Makers of small metal and plastic parts need to load machines and assemble parts without an operator standing at each one. They want a six-axis industrial robot arm with a two-finger gripper that works upright on a steel table and reaches through a machine door into coolant spray. It must restart where it stopped, with no homing. Cables and hoses may not hang outside between base and forearm. The grip may not let go when any supply fails.

We build 4,000 a year. We are a robot maker with machining and assembly halls. Our suppliers cover castings, forgings, extrusions, sheet, plastics, rubber, springs, gears, drives, heat treatment and coatings.

Given interfaces:
- Table: four M10 threads on a 160 mm square, and two 8 mm pins
- Existing cabinet: 200 V servo supply and 24 V, through a size 10B heavy-duty connector
- Air: 5 bar, 4 mm tube
- Tool face: ISO 9409-1-31.5-4-M5

| Target | Value |
|---|---|
| Reach, base axis to wrist centre | 911 mm |
| Payload in the fingers, besides the gripper | 7 kg |
| Repeatability | ±0.03 mm |
| Mass with gripper | 35 kg at most |
| Base footprint, cable unplugged | 260 x 260 mm at most |
| Upper arm width | 250 mm at most |
| Speed, three main axes / three wrist axes | at least 270 / 450°/s |
| Turn about the base | at least 300° |
| Wrist bend with gripper | at least ±100° |
| Grip per jaw | 300 N |
| Travel per jaw | 8 mm |
| Gripper life | 5 million grips |
| Time unpowered without losing position | at least 3 months |
| Sealing of the arm | IP67 |
| Factory cost, without cabinet | 6,000 euros at most |

# The design

I start with the arm stretched level, because that sizes everything behind the wrist. The reach splits into a 50 mm shoulder offset, a 440 mm upper arm and a forearm 420 mm long and 35 mm high: 50 + 440 + √(420² + 35²) = 911 mm. Links of 300 and 560 mm would reach as far but leave a hole of about 260 mm round the shoulder, just where the parts trays stand. Near-equal links must fold flat, so the upper arm's web gets scoops for the forearm to lie in.

The part sits 134 mm beyond the tool face, which is 80 mm from the wrist centre. About the shoulder (J2), 7 kg gives 7 × 9.81 × 1.074 = 74 N m. With the links I estimate 167 N m, and 72 N m about the elbow (J3).

**Six joints without play**

Repeatability chooses the gearing. At 911 mm, 0.03 mm is 33 µrad. A good planetary box has about one arc minute of play, which is 0.27 mm at the wrist. I take strain wave reducers with a crossed roller bearing in each, which also carries the next link. Belts and spur gears sit only on the motor side, where the reducer divides their errors.

| Axis | Drive | Overall ratio | Rated / peak, N m | Top speed |
|---|---|---|---|---|
| J1 | 400 W | 100 | 82 / 178 | 370°/s |
| J2 | 600 W | 120 | 182 / 300 | 310°/s |
| J3 | 400 W | 100 | 100 / 150 | 410°/s |
| J4 | 100 W | 85 | 20 / 44 | 550°/s |
| J5 | 100 W | 81 | 19 / 29 | 545°/s |
| J6 | 100 W | 50 | 9.4 / 23 | 1,000°/s |

J2 is the tight one. Its motor gives 1.9 × 120 × 0.8 = 182 N m against 167. The peak leaves 133 N m to accelerate a stretched, loaded arm. Its brake holds 2.5 × 120 = 300 N m. J1 carries no weight in torque, but about 16 kg m² of inertia, so 178 N m gives 11 rad/s². At the wrist, payload and gripper make about 17 N m, against 20 on J4 and 19 on J5. J6 sees only an off-centre load: 9.4 N m allows 7 kg to sit 137 mm off its axis. Three equal small motors and two equal middle ones keep the bought list short, which serves the cost.

**Where the motors go, and the harness past them**

A J1 motor on the axis would block the only sheltered way for cables. It therefore stands upright beside the axis and drives a hollow reducer by belt. A 23 mm bore passes ten lines.

The J2 motor lies on its axis inside the arm's 122 mm barrel, with a 112 mm reducer built to order to leave 5 mm of wall. It turns at 6,200 rpm, so this reducer runs in oil. A hollow stub and a ball bearing with an 80 mm bore support the other side. Eight M6 output screws at 10 kN preload and 0.15 friction hold 8 × 10,000 × 0.15 × 0.035 = 420 N m, above the peak.

On the J3 axis, motor and reducer would need 104 + 43 = 147 mm, but the fork is 126 mm wide. I lay the motor across the upper arm's web and belt it up. The arm stays 226 mm wide over its covers, and the elbow's right side is free for cables.

J4 has its motor below the roll axis, with spur gears at 36 mm centres. A belt would need a sliding motor, and this motor's spigot helps close the grease room.

A J6 motor is 40 mm square, but beside the J5 reducer and its ledge the wrist barrel has only 36 mm left. Both wrist motors therefore lie across the forearm, with belts under its side covers, and mitre gears turn J6 inside the wrist. Troughs in the fork's root let the wrist bend 125° each way.

At J2 the lines are gripped flat and wind on a fixed pipe. Over 245° they take up or give back about 141 mm, so a bow inside the trunk must yield some 71 mm each way from mid-travel. I estimate that it has 90 mm. Six lines go on through the hollow J4 into the forearm. The gripper's two hoses leave there and hang in a free loop, as the wrist has no room for air.

**Running past the end of travel**

A 12 mm steel pin stands in a slot in the base and meets a lug under the turret at 171°. The drive's peak puts 178 / 0.069 = 2.6 kN on it. At about 10 kN it bends into the slot and over 16 mm takes 160 J. A stretched arm at top speed carries ½ × 16 × 6.46² = 334 J, so the pin covers only two thirds of that speed. J2 has polyurethane buffers good for about 20 J, a third of top speed. J3 has a sleeved M10 bolt. The software limits and brakes must do the rest, but they may be what failed, so a sure halt is missed. All three stops must be enlarged to halt the loaded arm from top speed unaided; their sizes and the castings behind them have to be worked out.

**Castings, covers and cost**

At 4,000 a year, links milled from solid would waste metal and machine hours. Sand castings need thicker walls, and pressure die casting can't draw its steel cores out of closed trunks. The base, turret, upper arm, elbow, forearm and wrist housing are gravity die cast in A356 round sand cores. I give them 1.5° of draft, 2 mm of stock on most machined faces and walls from about 4 mm. The two seats of each fork are bored in one holding, so that reducer and bearing share an axis.

The deep covers are moulded in PC-ABS, with brass sleeves under the screws. The forearm's covers are only 3 mm thick at the rim, and the long ones carry hose-clip threads, so they are die cast in aluminium. Flat plates are laser cut. Shafts, pipes and carriers are turned, with hardened or hard anodised seal tracks. Cover gaskets are 1.5 mm NBR foam, held at 1 mm by solid stops. EPDM would swell in oily coolant. The NBR is of a grade whose plasticiser doesn't crack PC-ABS. Coolant may, so screwed-down covers must be soaked in it; if they crack, they need another plastic.

**A grip that stays shut**

An electric gripper needs another motor, screw, brake and amplifier. Air is already there and cheaper. Two separate pistons wouldn't centre the part, so one 50 mm piston pushes a wedge that draws both jaws in, 8 mm each for 12 mm of stroke. At 5 bar it gives 982 N, and a spring adds 199 N when shut: 1,181 × 1.5 / 2 = 886 N a jaw before friction. Nearly two thirds may be lost before 300 N is missed. The valve keeps its position without current.

If the air fails, a pilot-operated check valve in the gripper's closing port traps what is in the cylinder. A short tube from the opening side unlocks it, and a hand vent empties it before repairs. A pressure switch in the valve block tells the controller, which stops the arm if the supply falls below 4 bar while the jaws are shut.

**Building and servicing it**

I build upwards: J1 drive, turret, upper arm with its reducer, J2 motor and stub, elbow, forearm, then the wrist from the bench. The harness is drawn in on the way, before its bushes, pads and clips close round it. Belt tension, grease, oil and covers follow, and drilled marks set the zeros. The J1 motor and belt are reached behind the connector plate. The J2 motor comes out once its oil is drained, the screw behind the shoulder cap is undone, and pipe and stub are off. Its brake goes with it, so the arm must first hang from a hoist by the elbow's eyebolt. Four C cells behind a base cover feed the encoders at about 1 mA. The cells are changed with the controller on, as it then feeds the encoders itself.

**Check against the brief**

- Reach: met, 911 mm.
- Payload: not shown as yet. J2's 182 N m is only 9% above my estimate, and the pieces sum to more than I budgeted. Its load must be worked out from them; above 182 N m it needs a stronger motor. J1's bearing sees some 310 N m of tilt at J2's peak. If its maker allows less, it must be larger.
- Repeatability: to be tested.
- Mass: met. I budget 28.5 kg; a sum over the pieces gives about 31 kg, still to be weighed. The larger stops must fit into the 4 kg left.
- Footprint: met, about 221 x 235 mm.
- Upper arm width: met, 226 mm.
- Speed: to be tested with 7 kg at full stretch. Motors and gearing allow 310°/s on the slowest main axis and 545°/s on the slowest wrist axis.
- Base turn: met, 340°.
- Wrist bend: met, ±115°, to which the controller holds it with this gripper on.
- Grip force: to be tested for friction.
- Jaw travel: met, 8 mm.
- Five million grips: to be tested. The spring is shot-peened, with an estimated fatigue margin of 1.35. The piston's O-ring must slide 120 km; if it wears out, a lip seal must replace it.
- Three months unpowered: to be tested. Some 5 Ah at 1 mA would last about seven.
- IP67: to be tested. It covers the arm; the jaw guides are open.
- No outside lines from base to forearm: met.
- Given interfaces: met for bolt square, connector, air tube and tool face. The 8 mm pin holes are 116 mm apart, which the buyer must confirm for the table.
- Grip on failure: met for power, to be tested for air. The spring alone gives 149 N a jaw when shut and 244 N when open, before friction. In motion even 2 × 244 × 0.5 = 244 N falls short of the 330 N outward pull. The trapped air and the spring keep 2 × 886 × 0.5 = 886 N on dry pads, of which 63% may be lost to friction in the gripper at full J1 speed. The test must show that the air stays in until the arm stands. Once it has leaked away, the spring must hold 7 kg by friction, which is to be tested at rest, with coolant on the pads. That takes a friction of 69 / (2 × 149) = 0.23 before losses; if wet pads give less, the spring must be stronger or the fingers shaped.
- Cost: not costed. Shared motors, castings and the air gripper serve it; the made-to-order reducers don't. Suppliers' prices must be summed before release.

At full stretch and full J1 speed, 7 kg pulls outward with about 330 N. J2 and J3 at top speed together would make that about 790 N. Pads with 0.5 friction hold 300 N dry, but less in coolant, so heavy parts need shaped fingers or a lower speed. The controller must enforce this with caps on speed and acceleration by payload and fingers. That is missed as yet: the caps are still to be worked out for wet pads. On a pedestal, J2 must stay under 142° over the connector.

The model that follows doesn't yet have the larger stops or the caps on speed and acceleration. Both hold up its release, as do the open sums on payload and cost.

design.py (build123d, millimetres) builds the pieces and their assembly, and ends with product, the parts list, where each made piece names the folder of its shop programs. Its other words: bodies: what moves as one, the first standing still; joins: how the copies of a body hold; joints: a tree, each at 0 in the pose drawn; stops: copies that meet at the end of a range; loops: pins that close a linkage; couples: gears, screws, belts and cables; springs: their two ends; cables: drawn only; order: each copy with the way it comes from, and how far; show: about six seconds of the product at work; stands: false if it is held, hung or bolted down; mounted: what a wall, door or bench holds; along: threaded on before the wire is fixed; part_of: the larger machine; yearly: how many are made in a year; spec: the ratings, loads, sizes and flows of such a product; drives: what moves each axis; tools: tool points with their payload. Part 1 of 5:

FILE: design.py
"""Six-axis long-arm industrial robot (911 mm reach, 7 kg payload) with a pneumatic two-finger gripper.

Each link is drawn in its own frame with the robot at zero: x forward, y to its left, z up.
"""

import math
from bisect import bisect
from collections import namedtuple
from dataclasses import dataclass
from functools import cache
from itertools import accumulate

from build123d import *


# ---------------------------------------------------------------- axes and pose
SHOULDER_X, SHOULDER_Z = 50, 330
UPPER_ARM, ELBOW_RISE, FOREARM, FLANGE_X = 440, 35, 420, 80
POSE = {"J1": -90, "J2": 20, "J3": 21, "J4": 0, "J5": 49, "J6": 0}
RANGE = {"J1": (-170, 170), "J2": (-100, 145), "J3": (-213, 70), "J4": (-190, 190), "J5": (-125, 125), "J6": (-360, 360)}
STOPS = {"J1": (-171, 171), "J2": (-103, 145.3), "J3": (-213.3, 70.2)}  # where an axis that overruns meets its buffer

BASE = Location()
TURRET = Rot(0, 0, POSE["J1"])
ARM = TURRET * Pos(SHOULDER_X, 0, SHOULDER_Z) * Rot(0, POSE["J2"], 0) * Pos(0, 0, UPPER_ARM)  # origin on J3
ELBOW = ARM * Rot(0, POSE["J3"], 0)
FORE = ELBOW * Pos(FOREARM, 0, ELBOW_RISE) * Rot(POSE["J4"], 0, 0)  # origin at the wrist centre
WRIST = FORE * Rot(0, POSE["J5"], 0)
TOOL = WRIST * Pos(FLANGE_X, 0, 0) * Rot(POSE["J6"], 0, 0) * Rot(0, 90, 0)  # z out of the flange
J2_AT, J2_IN_ARM, J4_AT = (SHOULDER_X, SHOULDER_Z), (0, -UPPER_ARM), (0, ELBOW_RISE)

# ---------------------------------------------------------------- shop sizes
DRAFT = math.tan(math.radians(1.5))
STOCK = 2  # left on cast faces that are machined
LEAD, EDGE = 0.5, 0.3  # a lead-in chamfer, and a broken edge
PLAY = 0.04  # comes off a spigot
TIGHT = 0.07  # goes onto a pressed spigot
JOURNAL = 0.005  # goes onto a bearing's journal, k5
PRESS = 0.02  # comes off the seat of the large bearings on J2 and J3, and off the reamed hole of a pressed pin
SLIP = 0.02  # goes onto the seat of every other bearing, which slides in and is held by retaining compound
O_CORD, O_SINK, O_WIDE = 1.5, 2.3, 2  # a static O-ring, what its groove takes off the bore's diameter, and the groove's width
O_DEEP = 1.15  # of the counterbore that takes such a ring under a flange
PIN_LONG, PIN_SLOT = {3: 8, 4: 10, 5: 12, 6: 16}, 0.2  # dowels by their diameter, and their room each way in a slot
PULL_M, PULL_THREAD = 4, 6  # the dowel of the J2 hub is drawn out by this thread, ISO 8735, before the arm can leave the fork
FOAM, GASKET = 1.5, 1  # a gasket of closed-cell NBR, of a grade that doesn't crack PC-ABS, as cut, and the gap that its stops hold it to
PITCH = {3: 0.5, 4: 0.7, 5: 0.8, 6: 1.0, 8: 1.25, 10: 1.5}
CLEAR = {3: 3.4, 4: 4.5, 5: 5.5, 6: 6.6, 10: 11}
POINT = 0.182  # height of a 140 degree drill point, by its diameter

# ---------------------------------------------------------------- bought drives
# Strain wave units: an outer ring with through holes, a tapped hub, a crossed roller bearing between them.
# They are built to order round catalogue gear sets, with slim oil seals to match. Those of J1 and J3 come greased and closed at the back.
# A dowel as thick as their screws clocks each ring and each hub. It lies in a radial slot, so that the pilot alone centres them.
Reducer = namedtuple("Reducer", "od hub length ring ring_circle ring_m ring_n hub_circle hub_m hub_n pilot pilot_depth chamber opening seal spigot",
                     defaults=(0,))
SIZE_32 = Reducer(112, 90, 50, 21, 100, 5, 12, 70, 6, 8, 50, 8, 82, 78, 6)
SIZE_25 = Reducer(110, 85, 37, 21, 98, 5, 8, 70, 5, 8, 50, 6, 61, 57, 6)
CUP_25 = Reducer(90, 72, 43, 16, 81, 4, 8, 58, 5, 8, 40, 8, 64, 0, 5)
SIZE_17 = Reducer(80, 60, 32, 18, 71, 4, 8, 49, 4, 8, 34, 5, 41, 37, 5)
FLAT_17 = Reducer(70, 52, 17.5, 9, 61, 3, 6, 36, 3, 8, 25, 5, 44, 40, 4)
SIZE_14 = Reducer(70, 54, 24, 29, 63, 3, 10, 46.5, 3, 6, 24, 3, 38, 18, 3.5, 10)

# A wave generator is drawn tight onto the end of its shaft by one screw. Disc, boss and the shaft's end are placed from the unit's back.
# A tapped one takes its shaft from the output side, and its screw through that shaft.
Wave = namedtuple("Wave", "shaft disc boss_d boss seat m tapped")
J2_WAVE, J3_WAVE = Wave(14, (3, 17), 28, (1.6, 23), 18, 5, 0), Wave(12, (1.6, 14), 24, (1.6, 28), 18, 5, 11)
J5_WAVE, J6_WAVE = Wave(8, (1.6, 7), 10, (-3.5, 7), 2, 3, 5.5), Wave(8, (1.6, 8), 14, (1.6, 11), 8, 3, 0)

Motor = namedtuple("Motor", "square corner flange circle m spigot spigot_high shaft shaft_length stator brake encoder tail plug rpm")
MOTOR_400 = Motor(60, 78, 7, 70, 4, 50, 2.5, 14, 24, 56, 26, 22, 54, 5.5, 7000)
MOTOR_600 = MOTOR_400._replace(stator=72, spigot_high=4.5)  # its frame is round, and its spigot carries an O-ring
MOTOR_100 = Motor(40, 54, 5, 46, 3, 30, 2.5, 8, 20, 40, 16, 14, 38, 9, 8500)
END_SHIELD, END_THREAD = 8, 14  # of a motor

# Parallel keys to DIN 6885: square, and sunk so deep in the shaft.
Key = namedtuple("Key", "wide sunk")
KEYS, MITRE_KEY, KEY_ROOM = {8: Key(3, 1.8), 14: Key(5, 3)}, Key(2, 1.2), 0.2


def key_top(shaft, key=None):
    wide, sunk = key or KEYS[shaft]
    return shaft / 2 + wide - sunk


def flat_depth(shaft):
    return 1 if shaft >= 10 else 0.5


# ---------------------------------------------------------------- drawing aids
def sign(side):
    return 1 if side[0] == "+" else -1


def spot(side, level, at=(0, 0)):
    """A point from its level along the side's axis and its two other coordinates, in the order x, y, z."""
    point = list(at)
    point.insert("XYZ".index(side[-1]), level)
    return Vector(*point)


def facing(side, level, at=(0, 0)):
    """The plane at that level that looks toward that side."""
    return Plane(spot(side, level, at), (0, 1, 0) if side[1] == "X" else (1, 0, 0), spot(side, sign(side)))


def on(side, level, at=(0, 0)):
    return facing(side, level, at).location


def polar(radius, degrees, at=(0, 0)):
    return at[0] + radius * math.cos(math.radians(degrees)), at[1] + radius * math.sin(math.radians(degrees))


def circle_of(count, diameter, at=(0, 0), start=None):
    """Evenly spaced holes, by default astride the first axis."""
    return [polar(diameter / 2, (180 / count if start is None else start) + 360 * k / count, at) for k in range(count)]


def four(u, v, at=(0, 0)):
    return [(at[0] + a * u, at[1] + b * v) for a, b in ((1, 1), (-1, 1), (-1, -1), (1, -1))]


def oblong(u0, u1, v0, v1, r):
    """The corners of a rounded rectangle. An outline is a taut line round circles (u, v, r), anticlockwise; r is negative in a hollow."""
    return [(u1 - r, v1 - r, r), (u0 + r, v1 - r, r), (u0 + r, v0 + r, r), (u1 - r, v0 + r, r)]


def grown(corners, by):
    return [(u, v, r + by) for u, v, r in corners]


def tangents(corners):
    """For each circle of an outline, the bearings from its centre at which the line arrives and leaves."""
    leave = [math.degrees(math.atan2(b[1] - a[1], b[0] - a[0]) - math.acos((a[2] - b[2]) / math.dist(a[:2], b[:2])))
             for a, b in zip(corners, corners[1:] + corners[:1])]
    return [(a, a + ((b - a) % 360 if c[2] >= 0 else -((a - b) % 360))) for c, a, b in zip(corners, leave[-1:] + leave, leave)]


def outline(axis, level, corners):
    if len(corners) == 1:
        return Wire.make_circle(corners[0][2], facing("+" + axis[-1], level, corners[0][:2]))
    arcs = [[spot(axis, level, polar(c[2], t, c)) for t in (a, (a + b) / 2, b)] for c, (a, b) in zip(corners, tangents(corners))]
    edges = []
    for corner, arc, following in zip(corners, arcs, arcs[1:] + arcs[:1]):
        edges += ([Edge.make_three_point_arc(*arc)] if corner[2] else []) + [Edge.make_line(arc[2], following[0])]
    return Wire(edges)


def prism(axis, corners, start, end):
    return Solid.extrude(Face(outline(axis, start, corners)), spot(axis, end - start))


def stack(axis, corners, *levels):
    """A drafted body: the outline at each (level, growth), joined by straight flanks."""
    return Solid.make_loft([outline(axis, level, grown(corners, by)) for level, by in levels], ruled=True)


def rod(axis, at, diameter, start, end, taper=0):
    """A cylinder, or a cone that loses taper of its radius per millimetre toward the end."""
    plane, length = facing("+-"[end < start] + axis[-1], start, at), abs(end - start)
    return Solid.make_cone(diameter / 2, diameter / 2 - taper * length, length, plane) if taper else Solid.make_cylinder(diameter / 2, length, plane)


def past(side, level, pull, half):
    """All that lies past the stock on a face, which is drafted both ways from the parting and keeps 1.5 at half from it."""
    third, ridge = next(axis for axis in "XYZ" if axis not in (side[1], pull)), 1.5 + half * DRAFT
    corners = [spot(side, level + sign(side) * out) + spot(pull, along) + spot(third, -600)
               for out, along in ((ridge - 150 * DRAFT, -150), (ridge, 0), (ridge - 150 * DRAFT, 150), (90, 150), (90, -150))]
    return Solid.extrude(Face(Wire.make_polygon(corners)), spot(third, 1200))


def rim(shape, axis, *levels):
    """The edges of a shape that lie flat at these levels."""
    k = "XYZ".index(axis)
    return [e for e in shape.edges() if any(all(abs(tuple(e @ t)[k] - level) < 1e-4 for t in (0, 0.3, 0.7)) for level in levels)]


def softened(shape, axis, *rounds):
    """The shape with its edges at each (level, radius) rounded."""
    for level, radius in rounds:
        shape = shape.fillet(radius, rim(shape, axis, level))
    return shape


def lathed(points):
    """A body of revolution about z from (radius, z) or (radius, z, fillet) corners."""
    face = Face(Wire.make_polygon([(p[0], 0, p[1]) for p in points]))
    for r, z, radius in (p for p in points if len(p) == 3):
        face = face.fillet_2d(radius, [face.vertices().sort_by_distance((r, 0, z))[0]])
    return Solid.revolve(face, 360, Axis.Z)


def oval(z, x0, x1, half, fullness, mid):
    """A full oval at height z, from x0 to x1, widest at x = mid, from where both halves lean in by the draft."""
    edges = []
    for high in (x1 - mid, x0 - mid):
        lean, turns = DRAFT * abs(high), [k * math.pi / 400 for k in range(401)]
        rise = [abs(math.sin(t)) ** (2 / fullness) if 0 < k < 400 else 0 for k, t in enumerate(turns)]
        fine = [Vector(mid + high * r, (half - lean * r) * math.copysign(abs(math.cos(t)) ** (2 / fullness), math.cos(t)), z) for t, r in zip(turns, rise)]
        run = [0, *accumulate((b - a).length for a, b in zip(fine, fine[1:]))]
        spots = [(bisect(run, s := run[-1] * k / 12) - 1, s) for k in range(1, 12)]
        points = [fine[0], *(fine[i] + (fine[i + 1] - fine[i]) * ((s - run[i]) / (run[i + 1] - run[i])) for i, s in spots), fine[-1]]
        ways = [Vector(way * high, -lean, 0).normalized() * (run[-1] / 12) for way in (1, -1)]
        edges.append(Edge.make_spline(points, ways, parameters=list(range(13)), scale=False))
    return Wire(edges)


# ---------------------------------------------------------------- machined features
@dataclass
class Cut:
    """A feature cut from one side. It starts at level, goes depth into the piece, and clears what stands above."""

    what: str
    kind: str
    side: str
    level: float
    depth: float
    at: tuple = ((0, 0),)
    d: float = 0
    corners: tuple = ()
    above: float = 0
    cored: float = 0  # what is open already
    island: float = 0
    fit: bool = False
    lead: float = 0
    through: bool = False
    frame: Location = None
    jig: bool = False  # drilled in a jig, after milling
    lined: bool = False  # only roughed here, and bored in line with the seat that faces it

    @property
    def drill(self):
        return round(self.d - PITCH[self.d], 2) if self.kind == "tap" else self.d

    @property
    def drilled(self):
        """The depth of the drill's full diameter."""
        return self.depth + (2 * PITCH[self.d] if self.kind == "tap" and not self.through else 0)

    def solids(self):
        under = lambda depth: self.level - sign(self.side) * depth
        if self.kind == "grooves":
            spaces = Face(outline(self.side, self.level, [(0, 0, math.hypot(*self.corners[0][:2]) + 1)]), [outline(self.side, self.level, list(self.corners))])
            parts = [Solid.extrude(spaces, spot(self.side, under(self.depth) - self.level))]
        elif self.corners:
            parts = [prism(self.side, list(self.corners), under(-self.above), under(self.depth))]
        else:
            r, inner, blind = self.d / 2, self.island / 2, self.kind in ("drill", "tap") and not self.through
            mouth = [(r + self.lead, self.above)] * bool(self.above) + [(r + self.lead, 0), (r, -self.lead)] if self.lead else [(r, self.above)]
            core = [(self.drill / 2, -self.depth), (self.drill / 2, -self.drilled)] if blind and self.kind == "tap" else []
            tool = lathed([(inner, self.above), *mouth, (r, -self.depth), *core, (inner, -self.drilled - blind * POINT * self.drill)])
            parts = [tool.moved(on(self.side, self.level, at)) for at in self.at]
        return [part.moved(self.frame) for part in parts] if self.frame else parts


def facet(what, side, level, corners, above=STOCK + 3, **more):
    return Cut(what, "face", side, level, 0, corners=corners, above=above, **more)


def pocket(what, side, level, depth, corners, **more):
    return Cut(what, "pocket", side, level, depth, corners=corners, **more)


def bore(what, side, level, depth, d, at=((0, 0),), **more):
    return Cut(what, "bore", side, level, depth, at, d, **more)


def seat(what, side, level, depth, d, at=((0, 0),), lead=LEAD, **more):
    """A bore held to H7, with a lead-in."""
    return Cut(what, "bore", side, level, depth, at, d, fit=True, lead=lead, **more)


def drill(what, side, level, depth, d, at, through=True, **more):
    return Cut(what, "drill", side, level, depth, at, d, through=through, **more)


def tap(what, side, level, depth, m, at, **more):
    return Cut(what, "tap", side, level, depth, at, m, **more)


def pin_hole(what, side, level, depth, d, at, through=True, pressed=True, **more):
    return drill(what, side, level, depth, d - PRESS * pressed, at, through, fit=True, **more)


def in_line(what, side, level, depth, d, at):
    """The stroke of the boring head that finishes a fork's far seat through its near one."""
    return Cut(what, "line", side, level, depth, [at], d, through=True)


def fork_face(what, side, level, d, at, way_in, behind=False):
    """A disc cutter goes in by a bore and faces a boss inside a fork, ahead of it or behind it, in the holding in which the fork is bored."""
    return Cut(what, "disc", side, level, (STOCK + 0.5) * behind, [at], d, above=(STOCK + 0.5) * (not behind), cored=way_in)


def zero_mark(side, level, at):
    """A drilled dot. The dots on the two sides of a joint line up at its zero, where the encoder is set"""
    return drill("zero mark", side, level, 0.8, 2, [at], through=False, above=1, jig=True)


def keyway(shaft, start, end, key=None):
    """The slot in a hub, on +x."""
    half = (key or KEYS[shaft]).wide / 2
    return prism("Z", oblong(0, key_top(shaft, key) + KEY_ROOM, -half, half, 0), start, end)


def machine(cuts):
    """Takes the features off the part that is being built."""
    if cuts:
        add([solid for cut in cuts for solid in cut.solids()], mode=Mode.SUBTRACT)


def reducer_seat(name, size, side, output, mouth, at, ledge, blind=()):
    """The bore that takes a reducer and its oil seal, and the threads and the pin hole in its ledge. Threads over a wall are blind."""
    floor = output - sign(side) * size.length
    return [seat(f"{name} reducer seat", side, mouth, abs(mouth - floor), size.od, [at], cored=size.od - 26),
            tap(f"{name} ring threads", side, floor, ledge, size.ring_m, [hole for hole in ring_holes(size, at) if hole not in blind], through=True),
            *[tap(f"blind {name} ring threads", side, floor, ledge, size.ring_m, blind)] * bool(blind),
            pin_hole(f"{name} ring pin hole", side, floor, ledge, size.ring_m, ring_pin(size, at))]


def ring_holes(size, at=(0, 0)):
    return circle_of(size.ring_n, size.ring_circle, at, start=0 if size is SIZE_14 else None)


def hub_holes(size, at=(0, 0)):
    return circle_of(size.hub_n, size.hub_circle, at)


def ring_pin(size, at=(0, 0)):
    return [polar(size.ring_circle / 2, 270 if size is SIZE_14 else 180, at)]


def hub_pin(size, at=(0, 0)):
    return [polar(size.hub_circle / 2, 180, at)]


def pin_slot(at, diameter):
    """A dowel's hole, drawn out toward the origin and away from it."""
    return [(*polar(math.hypot(*at) + way * PIN_SLOT, math.degrees(math.atan2(at[1], at[0]))), diameter / 2) for way in (1, -1)]


def hub_pin_in(size):
    """How far the dowel goes into the hub. That of J3 is shut in by the carrier."""
    return PIN_LONG[size.hub_m] - (CHEEK_FLOOR - CHEEK_IN) if size is CUP_25 else size.hub_m


def motor_holes(motor, at=(0, 0)):
    return circle_of(4, motor.circle, at)


# ---------------------------------------------------------------- base
FOOT, FOOT_HIGH, FOOT_ROUND, FOOT_HOLES = 190, 18, 14, four(80, 80)
FOOT_SEAT, SPOT_FACE = 17, 21  # a spot face takes an ISO 7089 M10 washer, or the collar of a DIN 580 M6 or M8 eyebolt
BASE_TOP, BASE_FOOT_R, BASE_TOP_R, BASE_WALL = 166, 92, 83, 4.5
COLLAR_D, COLLAR_TOP = 122, 190
J1_FACE, J1_LEDGE = 191, 10
REAR_X, REAR_HALF, REAR_TOP, REAR_WALL = -100, 68, 156, 8
PAD_Y, PAD_HALF, PAD_TOP, PAD_WALL = -95, 52, 145, 9
BASE_MOUTH, FLOOR_PLATE_D, FLOOR_PLATE_Z, FLOOR_TOP = 152, 172, 6, 12
FLOOR_SCREWS = circle_of(4, 162)
J1_MOTOR_AT = polar(59.8, 210)
J1_PLATE_Z, J1_PLATE_SCREWS = 122, [(-62, 14), (-8, -52)]
REAR_PLATE, REAR_SCREWS = oblong(-65, 65, 24, 150, 6), four(57, 51, (0, 87))
CONNECTOR_AT, AIR_UNIONS, EARTH_AT = (14, 87), [(45, 122), (45, 98)], (-40, 36)
CONNECTOR_WINDOW = [(45, 124, 7), (-41, 124, 7), (-41, 36, 7), (41, 36, 7), (45, 92, 7)]  # the J1 motor and its belt are reached through it
BOX_Z, BOX_SCREWS = 84, four(43, 51, (0, 84))
CELLS_AT, HOLDER_SCREWS = (0, 66), [(-36, 66), (36, 66)]
BOARD_AT, BOARD_SCREWS, BOARD_WIRES = (0, 116), [(-26, 116), (26, 116)], (0, 100)
FOOT_PINS, BASE_EARTH = [(80, 58), (80, -58)], (-38, 101)
# The J1 stop is a tough pin under the turret's skirt. It stands in a greased slot, into which it bends at about 10 kN, four times the drive's force.
# Over 16 mm that takes 160 J, the stretched and loaded arm at two thirds of its top speed. A bent pin is renewed.
J1_STOP_AT, J1_STOP_D, J1_STOP_NECK, J1_STOP_HIGH, J1_BUFFER_D = (69, 0), 12, 10, 11, 14
J1_SLOT_DEEP, J1_SLOT_WIDE, J1_BEND, J1_SOCKET = 24, 13, 16, 28
J1_SLOT, J1_SLOT_FLOOR = [(J1_STOP_AT[0], way * J1_BEND, J1_SLOT_WIDE / 2) for way in (1, -1)], BASE_TOP - J1_SLOT_DEEP
J1_BOSS_END = J1_SLOT_FLOOR - J1_SOCKET - 6


@cache
def base_skin():
    with BuildPart() as skin:
        add(lathed([(0, 10), (BASE_FOOT_R, 10), (BASE_TOP_R, BASE_TOP + STOCK), (COLLAR_D / 2, BASE_TOP + STOCK, 2), (COLLAR_D / 2 - 0.7, COLLAR_TOP + STOCK),
                    (0, COLLAR_TOP + STOCK)]))
        add(softened(stack("Z", oblong(REAR_X - STOCK, 0, -REAR_HALF, REAR_HALF, 6), (-STOCK, 3), (REAR_TOP, 0)), "Z", (REAR_TOP, 2)))
        fillet([e for e in skin.edges(Select.NEW) if e.bounding_box().max.Z > FOOT_HIGH], 3)
        add(softened(stack("Z", oblong(-PAD_HALF, PAD_HALF, PAD_Y - STOCK, -30, 6), (-STOCK, 2.8), (PAD_TOP, 0)), "Z", (PAD_TOP, 2)))
        fillet([e for e in skin.edges(Select.NEW) if e.bounding_box().max.Z > FOOT_HIGH], 2)
        add(softened(stack("Z", oblong(-FOOT / 2, FOOT / 2, -FOOT / 2, FOOT / 2, FOOT_ROUND), (-STOCK, 0.2), (FOOT_HIGH, -0.4)), "Z", (FOOT_HIGH, 2)))
        fillet([e for e in skin.edges(Select.NEW) if e.bounding_box().min.Z > FOOT_HIGH - 0.1], 1.2)
        add(stack("Z", J1_SLOT, (J1_SLOT_FLOOR, 0), (BASE_TOP + 6, (J1_SLOT_DEEP + 6) * DRAFT)), mode=Mode.SUBTRACT)
    return skin.part


@cache
def base_core():
    under = J1_FACE - SIZE_25.length - J1_LEDGE
    with BuildPart() as core:
        add(lathed([(0, -25), (BASE_MOUTH / 2 + 1, -25), (BASE_MOUTH / 2, FLOOR_TOP), (BASE_FOOT_R - BASE_WALL, FLOOR_TOP, 4),
                    (BASE_TOP_R - BASE_WALL + 0.5, BASE_TOP - 5, 4), (COLLAR_D / 2 + 1, BASE_TOP - 5, 4), (COLLAR_D / 2, under, 2),
                    (36, under), (36, under + J1_LEDGE + STOCK), (SIZE_25.od / 2 - 3, under + J1_LEDGE + STOCK, 3), (SIZE_25.od / 2 - STOCK, COLLAR_TOP + 25),
                    (0, COLLAR_TOP + 25)]))
        add(softened(stack("Z", oblong(REAR_X + REAR_WALL, -10, 3 - REAR_HALF, REAR_HALF - 3, 6), (FLOOR_TOP + 0.5, 0), (REAR_TOP - 5, -1)), "Z",
                     (REAR_TOP - 5, 3)) - rod("Z", (0, 0), COLLAR_D + 4, under - 1, BASE_TOP))
        add(softened(stack("Z", oblong(4 - PAD_HALF, PAD_HALF - 4, PAD_Y + PAD_WALL, -30, 4), (FLOOR_TOP + 1, 0), (PAD_TOP - 6, -1)), "Z", (PAD_TOP - 6, 2)))
        add([rod("Y", at, 11, PAD_Y, PAD_Y + PAD_WALL + 4) for at in BOX_SCREWS], mode=Mode.SUBTRACT)
        add([rod("Z", at, 20, BASE_TOP - 3, J1_PLATE_Z - STOCK, 2 * DRAFT) for at in J1_PLATE_SCREWS], mode=Mode.SUBTRACT)
        add([prism("Z", oblong(J1_STOP_AT[0] - 11, BASE_FOOT_R, -J1_BEND - 11, J1_BEND + 11, 8), BASE_TOP - 3, J1_SLOT_FLOOR - 4.5),
             prism("Z", [(*J1_STOP_AT, 11), (BASE_FOOT_R, 0, 11)], J1_SLOT_FLOOR, J1_BOSS_END)], mode=Mode.SUBTRACT)
    return core.part


BASE_CUTS = [
    facet("mounting face", "-Z", 0, oblong(-125, 115, -120, 115, 10)),
    bore("recess for the bottom plate", "-Z", 0, FLOOR_PLATE_Z, FLOOR_PLATE_D + 1, cored=BASE_MOUTH),
    drill("foot holes for M10", "-Z", 0, FOOT_HIGH, CLEAR[10], FOOT_HOLES, above=0),
    pin_hole("holes for the table's locating pins", "-Z", 0, 10, 8, FOOT_PINS, through=False, pressed=False),
    tap("bottom plate threads", "-Z", FLOOR_PLATE_Z, 7, 4, FLOOR_SCREWS, through=True),
    bore("seats of the J1 motor plate", "-Z", J1_PLATE_Z, 0, 22, J1_PLATE_SCREWS, above=STOCK + 1),
    tap("J1 motor plate threads", "-Z", J1_PLATE_Z, 13, 6, J1_PLATE_SCREWS),
    facet("top of the collar", "+Z", COLLAR_TOP, oblong(-75, 75, -75, 75, 10)),
    bore("top face", "+Z", BASE_TOP, 0, 2 * BASE_TOP_R + 6, island=COLLAR_D + 4, above=STOCK + 2),
    *reducer_seat("J1", SIZE_25, "+Z", J1_FACE, COLLAR_TOP, (0, 0), J1_LEDGE),
    pin_hole("hole for the J1 stop", "+Z", J1_SLOT_FLOOR, J1_SOCKET + LEAD, J1_STOP_D, [J1_STOP_AT], through=False, pressed=False),
    bore("front washer seats", "+Z", FOOT_SEAT, 0, SPOT_FACE, FOOT_HOLES[::3], above=STOCK),
    bore("rear washer seats", "+Z", FOOT_SEAT, 0, SPOT_FACE, FOOT_HOLES[1:3], above=64),
    facet("connector face", "-X", REAR_X, oblong(-90, 90, -15, 175, 10), above=6),
    pocket("connector window", "-X", REAR_X, REAR_WALL + 3, CONNECTOR_WINDOW),
    tap("connector plate threads", "-X", REAR_X, REAR_WALL + 3, 4, REAR_SCREWS, through=True),
    facet("battery face", "-Y", PAD_Y, oblong(-110, 110, -15, 165, 10), above=6),
    pocket("window for the cell holder", "-Y", PAD_Y, PAD_WALL + 7, oblong(-30, 30, CELLS_AT[1] - 30, BOARD_WIRES[1] + 8, 7)),
    tap("battery cover threads", "-Y", PAD_Y, 9, 4, BOX_SCREWS),
    tap("cell holder and board threads", "-Y", PAD_Y, PAD_WALL + 1, 3, HOLDER_SCREWS + BOARD_SCREWS, through=True),
    tap("earth thread", "-Y", PAD_Y, PAD_WALL + 1, 4, [BASE_EARTH], through=True),
    zero_mark("+X", BASE_TOP_R + 0.3, (0, BASE_TOP - 4)),
]


def make_base():
    with BuildPart() as base:
        add(base_skin())
        add(base_core(), mode=Mode.SUBTRACT)
        machine(BASE_CUTS)
    return base.part


# ---------------------------------------------------------------- turret
TURRET_Z, TURRET_FLOOR, TURRET_DECK = BASE_TOP + 1, J1_FACE + 8, 231
EAR_IN, EAR_SPLIT, EAR_OUT, BARREL_R = 70, 84, 114, 61
EAR = [(*J2_AT, BARREL_R), (14, 232, 57)]
EAR_WALL, EAR_POCKET = 8, [(60, 266, 9), (-4, 286, 9), (-19, 245, 9), (48, 245, 9)]
BOWL_FLOOR, SKIRT_R = 188, 81.5  # the left ear's hollow goes on down into the bowl, outside the skirt
CAP_D, CAP_THICK, CAP_SCREWS = 90, 4, four(27, 27, J2_AT)
LID, LID_SEAT, LID_SCREWS = [(0, 3, 47), (0, -3, 47)], 102, four(24, 38.5)
EAR_SCREWS = [polar(54.5, 117, J2_AT), polar(54.5, 10, J2_AT), polar(50.5, -10, EAR[1]), polar(50.5, 160, EAR[1]), (12, 189)]
EYE_BOSSES, EYE_BOSS_R, EYE_THREAD = [(-46, 184), (56, 184)], 9, 15  # for DIN 580 eyebolts, whose shanks are 13 long
J2_PILOT_D, J2_PILOT_BORE = 58, 54
TUNNEL_AT, TUNNEL, J1_BUSH = (11, 213.5), oblong(-33, 33, -13.5, 13.5, 8), (22.5, 30, 4)  # the cables' way to the right ear
J2_STUB_D, J2_STUB_HOLES = 82.5, circle_of(6, 89, start=0)
J2_STUB_SCREWS = [(SHOULDER_X + x, SHOULDER_Z + z) for x, z in J2_STUB_HOLES]
# The lug that meets the J1 stop is hollowed to the buffer on both sides, and hangs from a broad buttress that passes over the pin.
J1_LUG_IN, J1_LUG_HALF, J1_BUTTRESS_HALF, J1_BUTTRESS_Z = COLLAR_D / 2 + 2.5, (4.5, 12), 16, BASE_TOP + J1_STOP_HIGH + 1.5
J1_CRADLES = [polar(J1_STOP_AT[0], end) for end in STOPS["J1"]]
TURRET_EARTH, EARTH_TURN = (0, 29.5), -25


@cache
def ears(inset=0):
    """Both ears and the bridge under them, before the gap is opened: bevelled outside, and drawn in to the base by a bowl."""
    bevel, half = EAR_SPLIT + 5 - 0.25 * inset, EAR_OUT - inset
    levels = [(0, EAR_IN * DRAFT - inset), (bevel, (EAR_IN - bevel) * DRAFT - inset), (half, -13.5 - 0.55 * inset)]
    block = stack("Y", EAR, *[(-y, by) for y, by in levels[:0:-1]], *levels)
    block = softened(block, "Y", *[(side * y, radius) for side in (1, -1) for y, radius in ((bevel, 18 - inset), (half, max(7 - inset, 2)))])
    return block & lathed([(0, 160), (73 - 1.3 * inset, 160), (112 - 1.15 * inset, 212, 90 - inset), (185 - 1.1 * inset, 410), (0, 410)])


def turret_gap(grow=0):
    """The room between the ears; its floor falls away at the front, where the arm dips."""
    half = EAR_IN + 1.5 + grow
    profile = grown([(170, 420, 10), (-120, 420, 10), (-120, TURRET_DECK + 12, 10), (40, TURRET_DECK - 8, -10), (103, 167, 10), (170, 167, 10)], grow)
    return softened(prism("Y", profile, -half, half), "Y", (half, 7 + grow), (-half, 7 + grow))


@cache
def turret_skin():
    with BuildPart() as skin:
        add(ears())
        add(lathed([(0, TURRET_Z - 5), (BASE_TOP_R, TURRET_Z - 5), (BASE_TOP_R - 1, 205, 40), (62, TURRET_DECK + 8), (0, TURRET_DECK + 8)])
            - past("-Z", TURRET_Z, "Y", BASE_TOP_R))
        rear, front = ((*at, EYE_BOSS_R) for at in EYE_BOSSES)
        for boss, side in ((boss, side) for boss in ([rear], [front, (44, 196, 6.3)]) for side in (1, -1)):
            add(stack("Y", boss, (40 * side, 2.4), ((EAR_SPLIT + 1.5) * side, 0)))
            fillet(skin.edges(Select.NEW), 2)
        add(prism("Y", oblong(-80, 130, 150, 410, 5), -EAR_SPLIT - STOCK, -130), mode=Mode.SUBTRACT)
        add(rod("Y", J2_AT, J2_STUB_D - 5, -EAR_IN + 5, -EAR_SPLIT - 5, -DRAFT), mode=Mode.SUBTRACT)
        add(rod("Y", J2_AT, CAP_D - 3, EAR_OUT - CAP_THICK + STOCK, EAR_OUT + 1, -DRAFT), mode=Mode.SUBTRACT)
        add(softened(stack("Y", EAR_POCKET, (-EAR_IN - 7, 0), (-EAR_SPLIT - 5, 1)), "Y", (-EAR_IN - 7, 3)), mode=Mode.SUBTRACT)
    return skin.part


def j1_lug():
    tip, root = (-J1_LUG_IN - 1, J1_LUG_HALF[0] - 1), (-BASE_TOP_R, J1_LUG_HALF[1] - 1)
    lug = prism("Z", [(x, way * y, 1) for (x, y), way in ((tip, 1), (root, 1), (root, -1), (tip, -1))], TURRET_Z + 1, TURRET_FLOOR)
    buttress = prism("Z", oblong(-BASE_TOP_R, -J1_LUG_IN, -J1_BUTTRESS_HALF, J1_BUTTRESS_HALF, 3), J1_BUTTRESS_Z, TURRET_FLOOR)
    return lug - [rod("Z", at, J1_BUFFER_D + 2 * PLAY, TURRET_Z, TURRET_FLOOR) for at in J1_CRADLES] + buttress


@cache
def turret_gap_core():
    with BuildPart() as core:
        add(turret_gap())
        add([rod("Y", J2_AT, SIZE_32.hub + 6, EAR_IN + 3, EAR_IN - STOCK, 0.5), rod("Y", J2_AT, 2 * BARREL_R - 14, -EAR_IN - 3, -EAR_IN - 0.5, 0.5)],
            mode=Mode.SUBTRACT)
    return core.part


@cache
def turret_core():
    with BuildPart() as core:
        add(ears(6) & prism("Y", oblong(-70, 130, BOWL_FLOOR, 400, 5), -60, EAR_OUT))
        add(softened(rod("Z", (0, 0), 2 * SKIRT_R, TURRET_Z, TURRET_FLOOR + 3), "Z", (TURRET_FLOOR + 3, 3)), mode=Mode.SUBTRACT)
        add(lathed([(0, TURRET_FLOOR + STOCK), (74, TURRET_FLOOR + STOCK, 4), (60, TURRET_DECK - 5, 4), (0, TURRET_DECK - 5)]))
        add(turret_gap(6), mode=Mode.SUBTRACT)
        add(rod("Y", J2_AT, CAP_D + 8, EAR_OUT + 1, EAR_OUT - 10, DRAFT), mode=Mode.SUBTRACT)
        add(rod("Y", J2_AT, CAP_D - 2, EAR_IN, EAR_IN + EAR_WALL + 1, DRAFT), mode=Mode.SUBTRACT)
        add(stack("Y", TUNNEL, (-30, 0), (-EAR_SPLIT - 22, 1)).moved(Pos(spot("Y", 0, TUNNEL_AT))))
        add([rod("Y", J2_AT, 54, EAR_OUT - 16, EAR_OUT + 20, -DRAFT), rod("Y", J2_AT, SIZE_32.pilot - 5, EAR_IN - STOCK, EAR_OUT - 14)])
        add(rod("Z", (0, 0), 83, TURRET_FLOOR + 10, TURRET_DECK + STOCK))
        add(lathed([(0, TURRET_Z - 22), (BASE_TOP_R - 5, TURRET_Z - 22), (BASE_TOP_R - 6.5, J1_FACE + 4, 6), (49, J1_FACE + 4), (46, J1_FACE - STOCK),
                    (12, J1_FACE - STOCK), (12, TURRET_FLOOR + 5), (0, TURRET_FLOOR + 5)]) - turret_gap(5) - rod("Y", EAR_SCREWS[-1], 13, -70, -90)
            - j1_lug())
    return core.part


TURRET_CUTS = [
    facet("underside", "-Z", TURRET_Z, oblong(-100, 100, -100, 100, 10)),
    bore("face for the J1 output", "-Z", J1_FACE, 0, 98, above=STOCK + 2, cored=22),
    seat("seat of the J1 pipe", "-Z", J1_FACE, 5, SIZE_25.pilot, cored=22, above=STOCK + 1),
    drill("J1 output holes", "-Z", J1_FACE, TURRET_FLOOR - J1_FACE + STOCK, CLEAR[5], hub_holes(SIZE_25)),
    pin_hole("J1 hub pin hole", "-Z", J1_FACE, TURRET_FLOOR - J1_FACE + STOCK, SIZE_25.hub_m, hub_pin(SIZE_25)),
    bore("lid seat", "+Z", TURRET_DECK, 0, LID_SEAT, above=STOCK + 2, cored=78),
    bore("seats of the J1 output screws", "+Z", TURRET_FLOOR, 0, 11, hub_holes(SIZE_25), above=STOCK + 1),
    pocket("bare seat of the earth terminal", "+Z", TURRET_FLOOR + 1, 0, [(*TURRET_EARTH, 5.5), (*polar(12, EARTH_TURN, TURRET_EARTH), 5.5)], above=STOCK),
    tap("earth thread", "+Z", TURRET_FLOOR + 1, TURRET_FLOOR + 1 - J1_FACE, 4, [TURRET_EARTH], through=True),
    bore("seat of the cable bush", "+Z", TURRET_FLOOR + 1, 0, J1_BUSH[1] + 8, above=STOCK, cored=22),
    bore("cable way", "+Z", TURRET_FLOOR + 1, J1_BUSH[2], J1_BUSH[1], cored=22, through=True),
    tap("lid threads", "+Z", TURRET_DECK, 8, 3, LID_SCREWS, through=True),
    bore("recess for the cap", "+Y", EAR_OUT, CAP_THICK, CAP_D + 1, [J2_AT], cored=50, above=1),
    bore("way to the shoulder of the J2 pilot", "+Y", EAR_OUT - CAP_THICK, EAR_OUT - CAP_THICK - EAR_IN - EAR_WALL, J2_PILOT_D + 2, [J2_AT], cored=44),
    seat("seat of the J2 pilot", "+Y", EAR_IN + EAR_WALL, EAR_WALL + STOCK, SIZE_32.pilot, [J2_AT], cored=44, through=True, lined=True),
    bore("ways to the J2 output screws", "+Y", EAR_OUT - CAP_THICK, EAR_OUT - CAP_THICK - EAR_IN - EAR_WALL, 12,
         hub_holes(SIZE_32, J2_AT) + hub_pin(SIZE_32, J2_AT)),
    pin_hole("J2 hub pin hole", "+Y", EAR_IN + EAR_WALL, EAR_WALL, SIZE_32.hub_m, hub_pin(SIZE_32, J2_AT)),
    drill("J2 output holes", "+Y", EAR_IN + EAR_WALL, EAR_WALL, CLEAR[SIZE_32.hub_m], hub_holes(SIZE_32, J2_AT)),
    tap("cap threads", "+Y", EAR_OUT - CAP_THICK, 6, 4, CAP_SCREWS, through=True),
    bore("eyebolt seats", "+Y", EAR_SPLIT, 0, SPOT_FACE, EYE_BOSSES, above=4),
    tap("eyebolt threads, left", "+Y", EAR_SPLIT, EYE_THREAD, 6, EYE_BOSSES),
    facet("cover face", "-Y", -EAR_SPLIT, oblong(-70, 130, 150, 410, 10)),
    seat("seat of the J2 stub", "-Y", -EAR_SPLIT, EAR_SPLIT - EAR_IN, J2_STUB_D, [J2_AT], cored=76, through=True),
    in_line("seat of the J2 pilot", "-Y", EAR_IN - STOCK, EAR_WALL + STOCK, SIZE_32.pilot, J2_AT),
    fork_face("face for the J2 hub", "-Y", EAR_IN, SIZE_32.hub + 6, J2_AT, SIZE_32.pilot),
    tap("stub threads", "-Y", -EAR_SPLIT, 7, 3, J2_STUB_SCREWS),
    tap("cover threads", "-Y", -EAR_SPLIT, 8, 4, EAR_SCREWS),
    tap("eyebolt threads, right", "-Y", -EAR_SPLIT, EYE_THREAD, 6, EYE_BOSSES),
    zero_mark("+X", BASE_TOP_R, (0, TURRET_Z + 4)),
    zero_mark("+X", SHOULDER_X + BARREL_R, (EAR_IN + 5, SHOULDER_Z)),
]


def make_turret():
    with BuildPart() as turret:
        add(turret_skin())
        add(turret_gap_core(), mode=Mode.SUBTRACT)
        add(turret_core(), mode=Mode.SUBTRACT)
        machine(TURRET_CUTS)
    return turret.part


# ---------------------------------------------------------------- upper arm
BARREL_HALF, CHEEK_IN, CHEEK_FLOOR, CHEEK_OUT, CHEEK_R = EAR_IN - 1, 63, 71, 88, 50
CHEEK_END = (-10, -182)
CHEEK = [(0, 0, CHEEK_R), (*CHEEK_END, CHEEK_R)]
CHEEK_LEAN = math.degrees(math.atan2(CHEEK_END[0], -CHEEK_END[1]))
CHEEK_LONG, COVER_SCREW_R = math.hypot(*CHEEK_END), 43.5
ARM_COVER_SCREWS = [(0, COVER_SCREW_R), *four(COVER_SCREW_R, CHEEK_LONG / 2 - 4, (0, -CHEEK_LONG / 2)), (0, -CHEEK_LONG - COVER_SCREW_R)]
CLIP_ON_CHEEK, CLIP_SEAT, CLIP_GRIP, CLIP_BAND = (13, -90), 84.5, 14, 1.5  # a boss in the right tray for the harness's clip
*CHEEK_SCREWS, CLIP_SCREW = (polar(math.hypot(*at), math.degrees(math.atan2(at[1], at[0])) + CHEEK_LEAN) for at in (*ARM_COVER_SCREWS, CLIP_ON_CHEEK))
# z, rear, front, half width, fullness, widest line
TRUNK = [(-440, -58, 58, 68, 7, 0), (-410, -57, 57, 68, 6.5, 0), (-380, -55, 55, 68, 6, 0), (-350, -54, 53, 68, 5.5, -2), (-320, -54, 51, 68, 5.5, -4),
         (-290, -54, 49, 67, 5.5, -6), (-260, -55, 48, 68, 5, -8),
         (-230, -59, 47, 79, 4.5, -10), (-200, -63, 46, 85, 4, -10), (-170, -63, 46, 84, 4, -10), (-140, -61, 46, 80, 4, -8), (-110, -58, 46, 72, 3.5, -6)]
ARM_WALL, CHEEK_HEEL = 4.5, 9  # inside the trunk the cheeks are rounded, so that no fin of sand stands between them and its wall
SCOOP_R, SCOOP_TIP, SCOOP_TOP = 71, (44.5, -238), (8, -128)
AT_FOLD = Rot(0, STOPS["J3"][0] - 1.5, 0)  # the elbow, folded back into its buffer
RELIEF_R, RELIEF_ENDS, RELIEF_ROUND = 70, (92, 120), 3  # round J4 in the cheeks' rear edges, for the corners of the rolled forearm
J2_WALL, J2_LEDGE, J2_BEARING, J2_DRAIN_Y = 6, 10, (80, 100, 10), 52
J2_MOTOR_Y = EAR_IN - SIZE_32.length - J2_WALL
SIDE_SEAL = 4  # width of the lip seal outside the ball bearing on the right of J2 and J3
J3_MOTOR_AT, J3_PLATE_SCREWS = (-13, -184.5), [(-28, -146), (2, -146)]
J3_STUB_D, J3_STUB_SCREWS = 40, hub_holes(CUP_25)[::2]
# The stop pad's nose has two facets, each with two buffers that lie flat on a flank of the left ear at one end of J2.
# The drive's peak and the arm's weight, 7 kN, squeeze them by a third. They take 20 J, the loaded arm at 0.3 of its top speed, before the castings meet.
STOP_REAR, STOP_FRONT, STOP_Y, STOP_TOP, STOP_WALL = -24, 12, 87.5, -296, 8
BUFFER_Y, BUFFER_D, BUFFER_HIGH, BUFFER_M, BUFFER_STUD, BUFFER_LEVERS = 79, 15, 10, 4, 8, (57, 73)
STOP_FACETS = [(flank + end) % 360 for flank, end in zip(tangents(EAR)[0], STOPS["J2"][::-1])]
STOP_REACH = BARREL_R - (BUFFER_Y - BUFFER_D / 2 - EAR_IN) * DRAFT + BUFFER_HIGH
AT_FACETS = [Pos(0, 0, -UPPER_ARM) * Rot(0, 90 - bearing, 0) for bearing in STOP_FACETS]  # z is square to the facet
BUFFERS_AT = [[(way * lever, BUFFER_Y) for lever in BUFFER_LEVERS] for way in (1, -1)]
# The elbow's stop bolt runs into the hollow ends of a rib on the right cheek. Its sleeve takes the drive's peak and the forearm's weight, 3.4 kN.
# The bolt bears eight times that. In a faster overrun it bends, and the forearm lands in a scoop of the web.
J3_STOP_R, J3_STOP_M, J3_STOP_THREAD, J3_STOP_Y, J3_BUFFER_D, J3_RIB = 66, 10, 16, -52, 22, (56, 75)
J3_STOP_AT, J3_CRADLES = (J3_STOP_R, 0), [polar(J3_STOP_R, -end) for end in STOPS["J3"]]
J3_RIB_WALL, J3_RIB_SOLID = 5, 20  # the rib is cored out from the tray, to so many degrees from each cradle
SIDE_SEAT = 63
SIDE_HOLES = {"+Y": [(32, -246)], "-Y": [(x, z) for x in (32, -39) for z in (-246, -325)]}  # plugged threads for hose clips
TRUNK_CLIP, SIDE_BOSS, CLIP_NUT = SIDE_HOLES["-Y"][2], 5, 4  # this one is plain, and its screw holds a harness clip inside
SIDE_THREADS = {side: [at for at in places if at != TRUNK_CLIP] for side, places in SIDE_HOLES.items()}


@cache
def trunk(inset=0):
    return Solid.make_loft([oval(z, x0 + inset, x1 - inset, half - inset, full, mid) for z, x0, x1, half, full, mid in TRUNK])


def stop_pad(inset=0):
    """Its top and its outer face are drafted both ways from the ridge between the facets."""
    r, half_turn = 5.5, math.radians(STOP_FACETS[0] - STOP_FACETS[1]) / 2
    reach, lever = STOP_REACH + r + (STOP_WALL - inset) * bool(inset), BUFFER_LEVERS[1] + BUFFER_D / 2 - inset / 2
    ridge = polar(reach / math.cos(half_turn), sum(STOP_FACETS) / 2, J2_IN_ARM)
    front, rear = ((*polar(lever, bearing - 90 * way, polar(reach, bearing, J2_IN_ARM)), r) for bearing, way in zip(STOP_FACETS, (1, -1)))
    top = [(x, STOP_TOP - r - abs(x - ridge[0]) * DRAFT, r) for x in (STOP_FRONT - r, ridge[0], STOP_REAR + r)]
    pad = prism("Y", grown([rear, (*ridge, r), front, *top], -inset), 40, STOP_Y - inset + 0.1)
    return (pad if inset else softened(pad, "Y", (STOP_Y + 0.1, 2.5))) - past("+Y", STOP_Y - 1.5 - inset, "X", 0).moved(Pos(ridge[0], 0, 0))


def j3_rib():
    """An arc about J3 from one cradle to the other."""
    ends = [-STOPS["J3"][0] + 7.5, 360 - STOPS["J3"][1] - 7.5]
    wedge = prism("Y", [(0, 0, 0), *((*polar(2 * J3_STOP_R, end), 0) for end in ends)], -CHEEK_IN - 3, J3_STOP_Y - 2)
    ring = rod("Y", (0, 0), 2 * J3_RIB[1], -CHEEK_OUT, 0) - rod("Y", (0, 0), 2 * J3_RIB[0], -CHEEK_OUT, 0)
    return (ring & wedge) - [rod("Y", at, J3_BUFFER_D + 2 * PLAY, -CHEEK_OUT, 0) for at in J3_CRADLES]


def j3_rib_hollow():
    first, last, floor = J3_RIB_SOLID - STOPS["J3"][0], 360 - STOPS["J3"][1] - J3_RIB_SOLID, J3_STOP_Y - 2 - J3_RIB_WALL
    middle = Edge.make_three_point_arc(*[spot("Y", floor, polar(sum(J3_RIB) / 2, bearing)) for bearing in (first, (first + last) / 2, last)])
    slot = Face(Wire([middle]).offset_2d((J3_RIB[1] - J3_RIB[0]) / 2 - J3_RIB_WALL))
    return softened(Solid.extrude(slot, spot("Y", -CHEEK_OUT - floor)), "Y", (floor, 3))


@cache
def arm_gap(grow=0):
    """The fork's gap, and the two scoops in the web that the folded forearm lies in, however it is rolled."""
    half = CHEEK_IN + 1.5 + grow
    profile = grown([(90, 70, 10), (-100, 70, 10), (-100, -156, 10), (-14, -181, -52), (90, -120, 10)], grow)
    slope = Vector(SCOOP_TOP[0] - SCOOP_TIP[0], 0, SCOOP_TOP[1] - SCOOP_TIP[1]).normalized()
    start = Vector(SCOOP_TIP[0], 0, SCOOP_TIP[1]) + Vector(slope.Z, 0, -slope.X) * SCOOP_R - slope * 30
    scoop = Solid.make_cylinder(SCOOP_R + grow, 170, Plane(start, (0, 1, 0), slope)) & prism("Y", oblong(-20, 90, -290, -60, 5), 1 - half, half - 1)
    rear = (rod("X", J4_AT, 2 * (SCOOP_R + grow), 60, 240).moved(AT_FOLD)
            & prism("Y", oblong(-110, 30, -290, -60, 5), 1 - half, half - 1))
    return softened(prism("Y", profile, -half, half), "Y", (half, 9 + grow), (-half, 9 + grow)) + scoop + rear


@cache
def arm_skin():
    with BuildPart() as skin:
        add(trunk())
        add(rod("Y", J2_IN_ARM, 2 * BARREL_R, -85, 85))
        fillet([e for e in skin.edges(Select.NEW) if e.bounding_box().max.Z > 5 - UPPER_ARM], 5)
        add([past(side, BARREL_HALF * sign(side), "X", BARREL_R) & rod("Y", J2_IN_ARM, 2 * BARREL_R + 20, -100, 100) for side in ("+Y", "-Y")], mode=Mode.SUBTRACT)
        add(stop_pad())
        fillet(skin.edges(Select.NEW), 3)
        add([prism("Y", CHEEK, 50 * sign(side), 100 * sign(side)) - past(side, CHEEK_OUT * sign(side), "X", CHEEK_R).rotate(Axis.Y, -CHEEK_LEAN)
             for side in ("+Y", "-Y")])
    return skin.part


@cache
def arm_gap_core():
    with BuildPart() as core:
        add(arm_gap())
        add(softened(rod("X", J4_AT, 2 * RELIEF_R, *RELIEF_ENDS), "X", (RELIEF_ENDS[0], RELIEF_ROUND)).moved(AT_FOLD))
        add([rod("Y", (0, 0), CUP_25.hub, CHEEK_IN + 3, CHEEK_IN - STOCK, 0.5), rod("Y", (0, 0), 2 * CHEEK_R - 4, -CHEEK_IN - 3, -CHEEK_IN - 0.5, 0.5), j3_rib()],
            mode=Mode.SUBTRACT)
    return core.part

@cache
def arm_core():
    ledge = EAR_IN - SIZE_32.length
    with BuildPart() as core:
        add(trunk(ARM_WALL) & prism("X", oblong(-100, 100, -430, -130, 6), -70, 70))
        add([softened(prism("Y", grown(CHEEK, -1.5), (CHEEK_IN + 2) * side, 100 * side), "Y", ((CHEEK_IN + 2) * side, CHEEK_HEEL)) for side in (1, -1)],
            mode=Mode.SUBTRACT)
        add(stop_pad(ARM_WALL))
        add(arm_gap(ARM_WALL), mode=Mode.SUBTRACT)
        add([rod("Y", at, 18, 80 * sign(side), (SIDE_SEAT - SIDE_BOSS) * sign(side), 0.1) for side, places in SIDE_HOLES.items() for at in places],
            mode=Mode.SUBTRACT)
        add([rod("Y", J2_IN_ARM, 2 * BARREL_R + 1, *ends) for ends in ((ledge - J2_LEDGE + 0.5, 80), (-49, -80))], mode=Mode.SUBTRACT)
        add(lathed([(0, -95), (48.5, -95), (47.5, -57), (44, -57), (44, -49.5), (55, -49.5, 4), (55, ledge - J2_LEDGE, 4),
                    (22, ledge - J2_LEDGE), (22, ledge + STOCK),
                    (SIZE_32.od / 2 - 3, ledge + STOCK, 3), (SIZE_32.od / 2 - STOCK, 95), (0, 95)]).moved(on("+Y", 0, J2_IN_ARM)))
        for side in (1, -1):
            tray = softened(stack("Y", grown(CHEEK, -5.5), ((CHEEK_FLOOR + 1) * side, -1), ((CHEEK_OUT + 22) * side, 0)), "Y", ((CHEEK_FLOOR + 1) * side, 3))
            add(tray.cut(*[rod("Y", at, 13, CHEEK_IN * side, (CHEEK_OUT + 23) * side, DRAFT) for at in CHEEK_SCREWS]))
            add(rod("Y", (0, 0), J3_STUB_D - 5, (CHEEK_IN - STOCK) * side, (CHEEK_FLOOR + 3) * side))
            add(stack("Y", oblong(J3_MOTOR_AT[0] - 32, J3_MOTOR_AT[0] + 32, J3_MOTOR_AT[1] - 32.5, J3_MOTOR_AT[1] + 32, 11), (30 * side, 0),
                      ((CHEEK_FLOOR + 6) * side, 0.8)))
        add(j3_rib_hollow())
        add(rod("Y", CLIP_SCREW, 11, -CHEEK_FLOOR, -CLIP_SEAT - 1.5, 2 * DRAFT), mode=Mode.SUBTRACT)
    return core.part


ARM_CUTS = [
    bore("left end of the barrel", "+Y", BARREL_HALF, 0, 2 * BARREL_R + 12, [J2_IN_ARM], above=STOCK + 2, cored=104),
    *reducer_seat("J2", SIZE_32, "+Y", EAR_IN, BARREL_HALF, J2_IN_ARM, J2_LEDGE + 1),
    seat("pilot of the J2 motor", "+Y", EAR_IN - SIZE_32.length, J2_LEDGE + 1, MOTOR_600.spigot, [J2_IN_ARM], cored=42, lead=0),
    tap("J2 motor threads", "+Y", EAR_IN - SIZE_32.length, J2_LEDGE + 1, MOTOR_600.m, motor_holes(MOTOR_600, J2_IN_ARM), through=True),
    facet("left cover face", "+Y", CHEEK_OUT, grown(CHEEK, 8)),
    bore("seat of the J3 carrier", "+Y", CHEEK_FLOOR, 0, 72, above=3),
    seat("pilot of the J3 carrier", "+Y", CHEEK_FLOOR, CHEEK_FLOOR - CHEEK_IN + STOCK, CUP_25.pilot, cored=34, through=True, lined=True),
    in_line("pilots of the J3 carrier and stub", "+Y", CHEEK_FLOOR, 2 * CHEEK_FLOOR, CUP_25.pilot, (0, 0)),
    fork_face("face for the J3 hub", "+Y", CHEEK_IN, CUP_25.hub - 2, (0, 0), CUP_25.pilot, behind=True),
    drill("J3 output holes", "+Y", CHEEK_FLOOR, CHEEK_FLOOR - CHEEK_IN + STOCK, CLEAR[CUP_25.hub_m], hub_holes(CUP_25)),
    pin_hole("J3 hub pin hole", "+Y", CHEEK_FLOOR, CHEEK_FLOOR - CHEEK_IN + STOCK, CUP_25.hub_m, hub_pin(CUP_25), pressed=False),
    pocket("seat of the J3 motor plate", "+Y", CHEEK_FLOOR, 0, oblong(J3_MOTOR_AT[0] - 31, J3_MOTOR_AT[0] + 31, J3_MOTOR_AT[1] - 32, -137, 8),
           above=CHEEK_OUT - CHEEK_FLOOR),
    tap("J3 motor plate threads", "+Y", CHEEK_FLOOR, 9, 5, J3_PLATE_SCREWS, through=True),
    tap("left cover threads", "+Y", CHEEK_OUT, 10, 4, CHEEK_SCREWS),
    bore("right end of the barrel", "-Y", -BARREL_HALF, 0, 2 * BARREL_R + 12, [J2_IN_ARM], above=STOCK + 2, cored=94),
    seat("J2 bearing seat", "-Y", -BARREL_HALF, J2_BEARING[2] + SIDE_SEAL, J2_BEARING[1] - PRESS, [J2_IN_ARM], cored=86),
    bore("face for the J2 motor", "-Y", J2_MOTOR_Y, 0, 82, [J2_IN_ARM], above=J2_LEDGE - J2_WALL + 1, cored=48),
    bore("room for the J2 motor's O-ring", "-Y", J2_MOTOR_Y, O_DEEP, MOTOR_600.spigot + 2 * O_WIDE, [J2_IN_ARM], cored=48),
    Cut("lead-in for the J2 motor", "lead", "-Y", J2_MOTOR_Y + O_DEEP, 1, [J2_IN_ARM], MOTOR_600.spigot, lead=EDGE),
    facet("right cover face", "-Y", -CHEEK_OUT, grown(CHEEK, 8)),
    bore("seat of the J3 stub", "-Y", -CHEEK_FLOOR, 0, 72, above=3),
    seat("pilot of the J3 stub", "-Y", -CHEEK_FLOOR, CHEEK_FLOOR - CHEEK_IN + STOCK, J3_STUB_D, cored=34, through=True, lined=True),
    tap("stub threads", "-Y", -CHEEK_FLOOR, CHEEK_FLOOR - CHEEK_IN + STOCK, 4, J3_STUB_SCREWS, through=True),
    tap("right cover threads", "-Y", -CHEEK_OUT, 10, 4, CHEEK_SCREWS),
    bore("seat of the harness clip", "-Y", -CLIP_SEAT, 0, 12, [CLIP_SCREW], above=3),
    tap("harness clip thread", "-Y", -CLIP_SEAT, 9, 4, [CLIP_SCREW]),
    *[bore("seats of the plug screws", side, SIDE_SEAT * sign(side), 0, 9, at, above=10) for side, at in SIDE_HOLES.items()],
    *[tap("hose clip threads", side, SIDE_SEAT * sign(side), 6, 4, at, through=True) for side, at in SIDE_THREADS.items()],
    drill("hole for the trunk clip's screw", "-Y", -SIDE_SEAT, 6, CLEAR[4], [TRUNK_CLIP]),
    *[tap("J2 buffer threads", "-Z", STOP_REACH, STOP_WALL + 1, BUFFER_M, at, through=True, frame=frame, jig=True) for at, frame in zip(BUFFERS_AT, AT_FACETS)],
    tap("oil drain", "-Z", -UPPER_ARM - BARREL_R, BARREL_R - SIZE_32.od / 2 + 0.5, 5, [(0, J2_DRAIN_Y)], through=True, jig=True),
    zero_mark("+X", BARREL_R, (BARREL_HALF - 4, -UPPER_ARM)),
    zero_mark("+Z", CHEEK_R, (0, CHEEK_IN + 5)),
]


def make_upper_arm():
    with BuildPart() as arm:
        add(arm_skin())
        add(arm_gap_core(), mode=Mode.SUBTRACT)
        add(arm_core(), mode=Mode.SUBTRACT)
        machine(ARM_CUTS)
    return arm.part


# ---------------------------------------------------------------- elbow housing
ELBOW_HALF, ELBOW_TOP, ELBOW_BOTTOM, ELBOW_NOSE, ELBOW_BOSS = 47, 83, -49, 94.5, CHEEK_IN - 1
J4_FACE = ELBOW_NOSE + 1
BACK_LEAN, BACK_X = 10, -52
BACK = Rot(0, BACK_LEAN, 0)  # the rear face leans forward
BACK_MIDDLE = 2
BACK_FRAME, BACK_BOSS = 7, (12, 12)  # the rear frame is thin, with a boss behind each thread
BACK_SCREWS, BACK_WINDOW = four(38, 59, (0, BACK_MIDDLE)), oblong(-37, 37, BACK_MIDDLE - 57, BACK_MIDDLE + 57, 19)
BULKHEAD, J4_LEDGE, PIPE_SEAL = (35, 44.5), 8, (18, 26, 4)  # bulkhead, motor and seal close the J4 gears' grease room
GEAR_MODULE, PINION_TEETH, WHEEL_TEETH, J4_MOTOR_BEARING = 1, 27, 45, 252
J4_MOTOR_AT = polar(GEAR_MODULE * (PINION_TEETH + WHEEL_TEETH) / 2, J4_MOTOR_BEARING, J4_AT)
J3_LEDGE, J3_BEARING = 8, (J3_STUB_D, 52, 7)
BULKHEAD_WEB, J4_MOTOR_PAD = 6, oblong(-36, 25, -45, 25, 8)  # the bulkhead is full thickness only under the motor and round the seal
BOSS_GROOVE, BOSS_WALL = (32, 44), 6  # the right boss is cored out between the bearing's hub and its rim
ELBOW_EYE, ELBOW_THREADS = (50, 0), [(84, 35), (84, -35)]
GEAR_PLUGS = [(50, 40), (50, 64)]  # grease goes in at one and out at the other


def elbow_box(inset=0, rear=-75, front=ELBOW_NOSE + 12):
    """The housing's side outline: flat on top, with a hollow under the nose."""
    profile = [(front - 9, ELBOW_TOP - 9, 9), (35, ELBOW_TOP - 29, 29), (rear + 9, ELBOW_TOP - 15, 9), (rear + 9, ELBOW_BOTTOM, 9), (8, ELBOW_BOTTOM + 9, 9),
               (76, -43, -30), (front - 9, -4, 9)]
    half, inner = ELBOW_HALF - inset, [(u, v, r - inset) for u, v, r in profile]
    block = stack("Y", inner, (-half, -0.6), (0, half * DRAFT - 0.6), (half, -0.6))
    return softened(block, "Y", (half, 7 - 0.8 * inset), (-half, 7 - 0.8 * inset))


def behind(x):
    """All that lies behind the leaning plane at x."""
    return prism("X", oblong(-90, 90, -120, 140, 5), x, -140).moved(BACK)
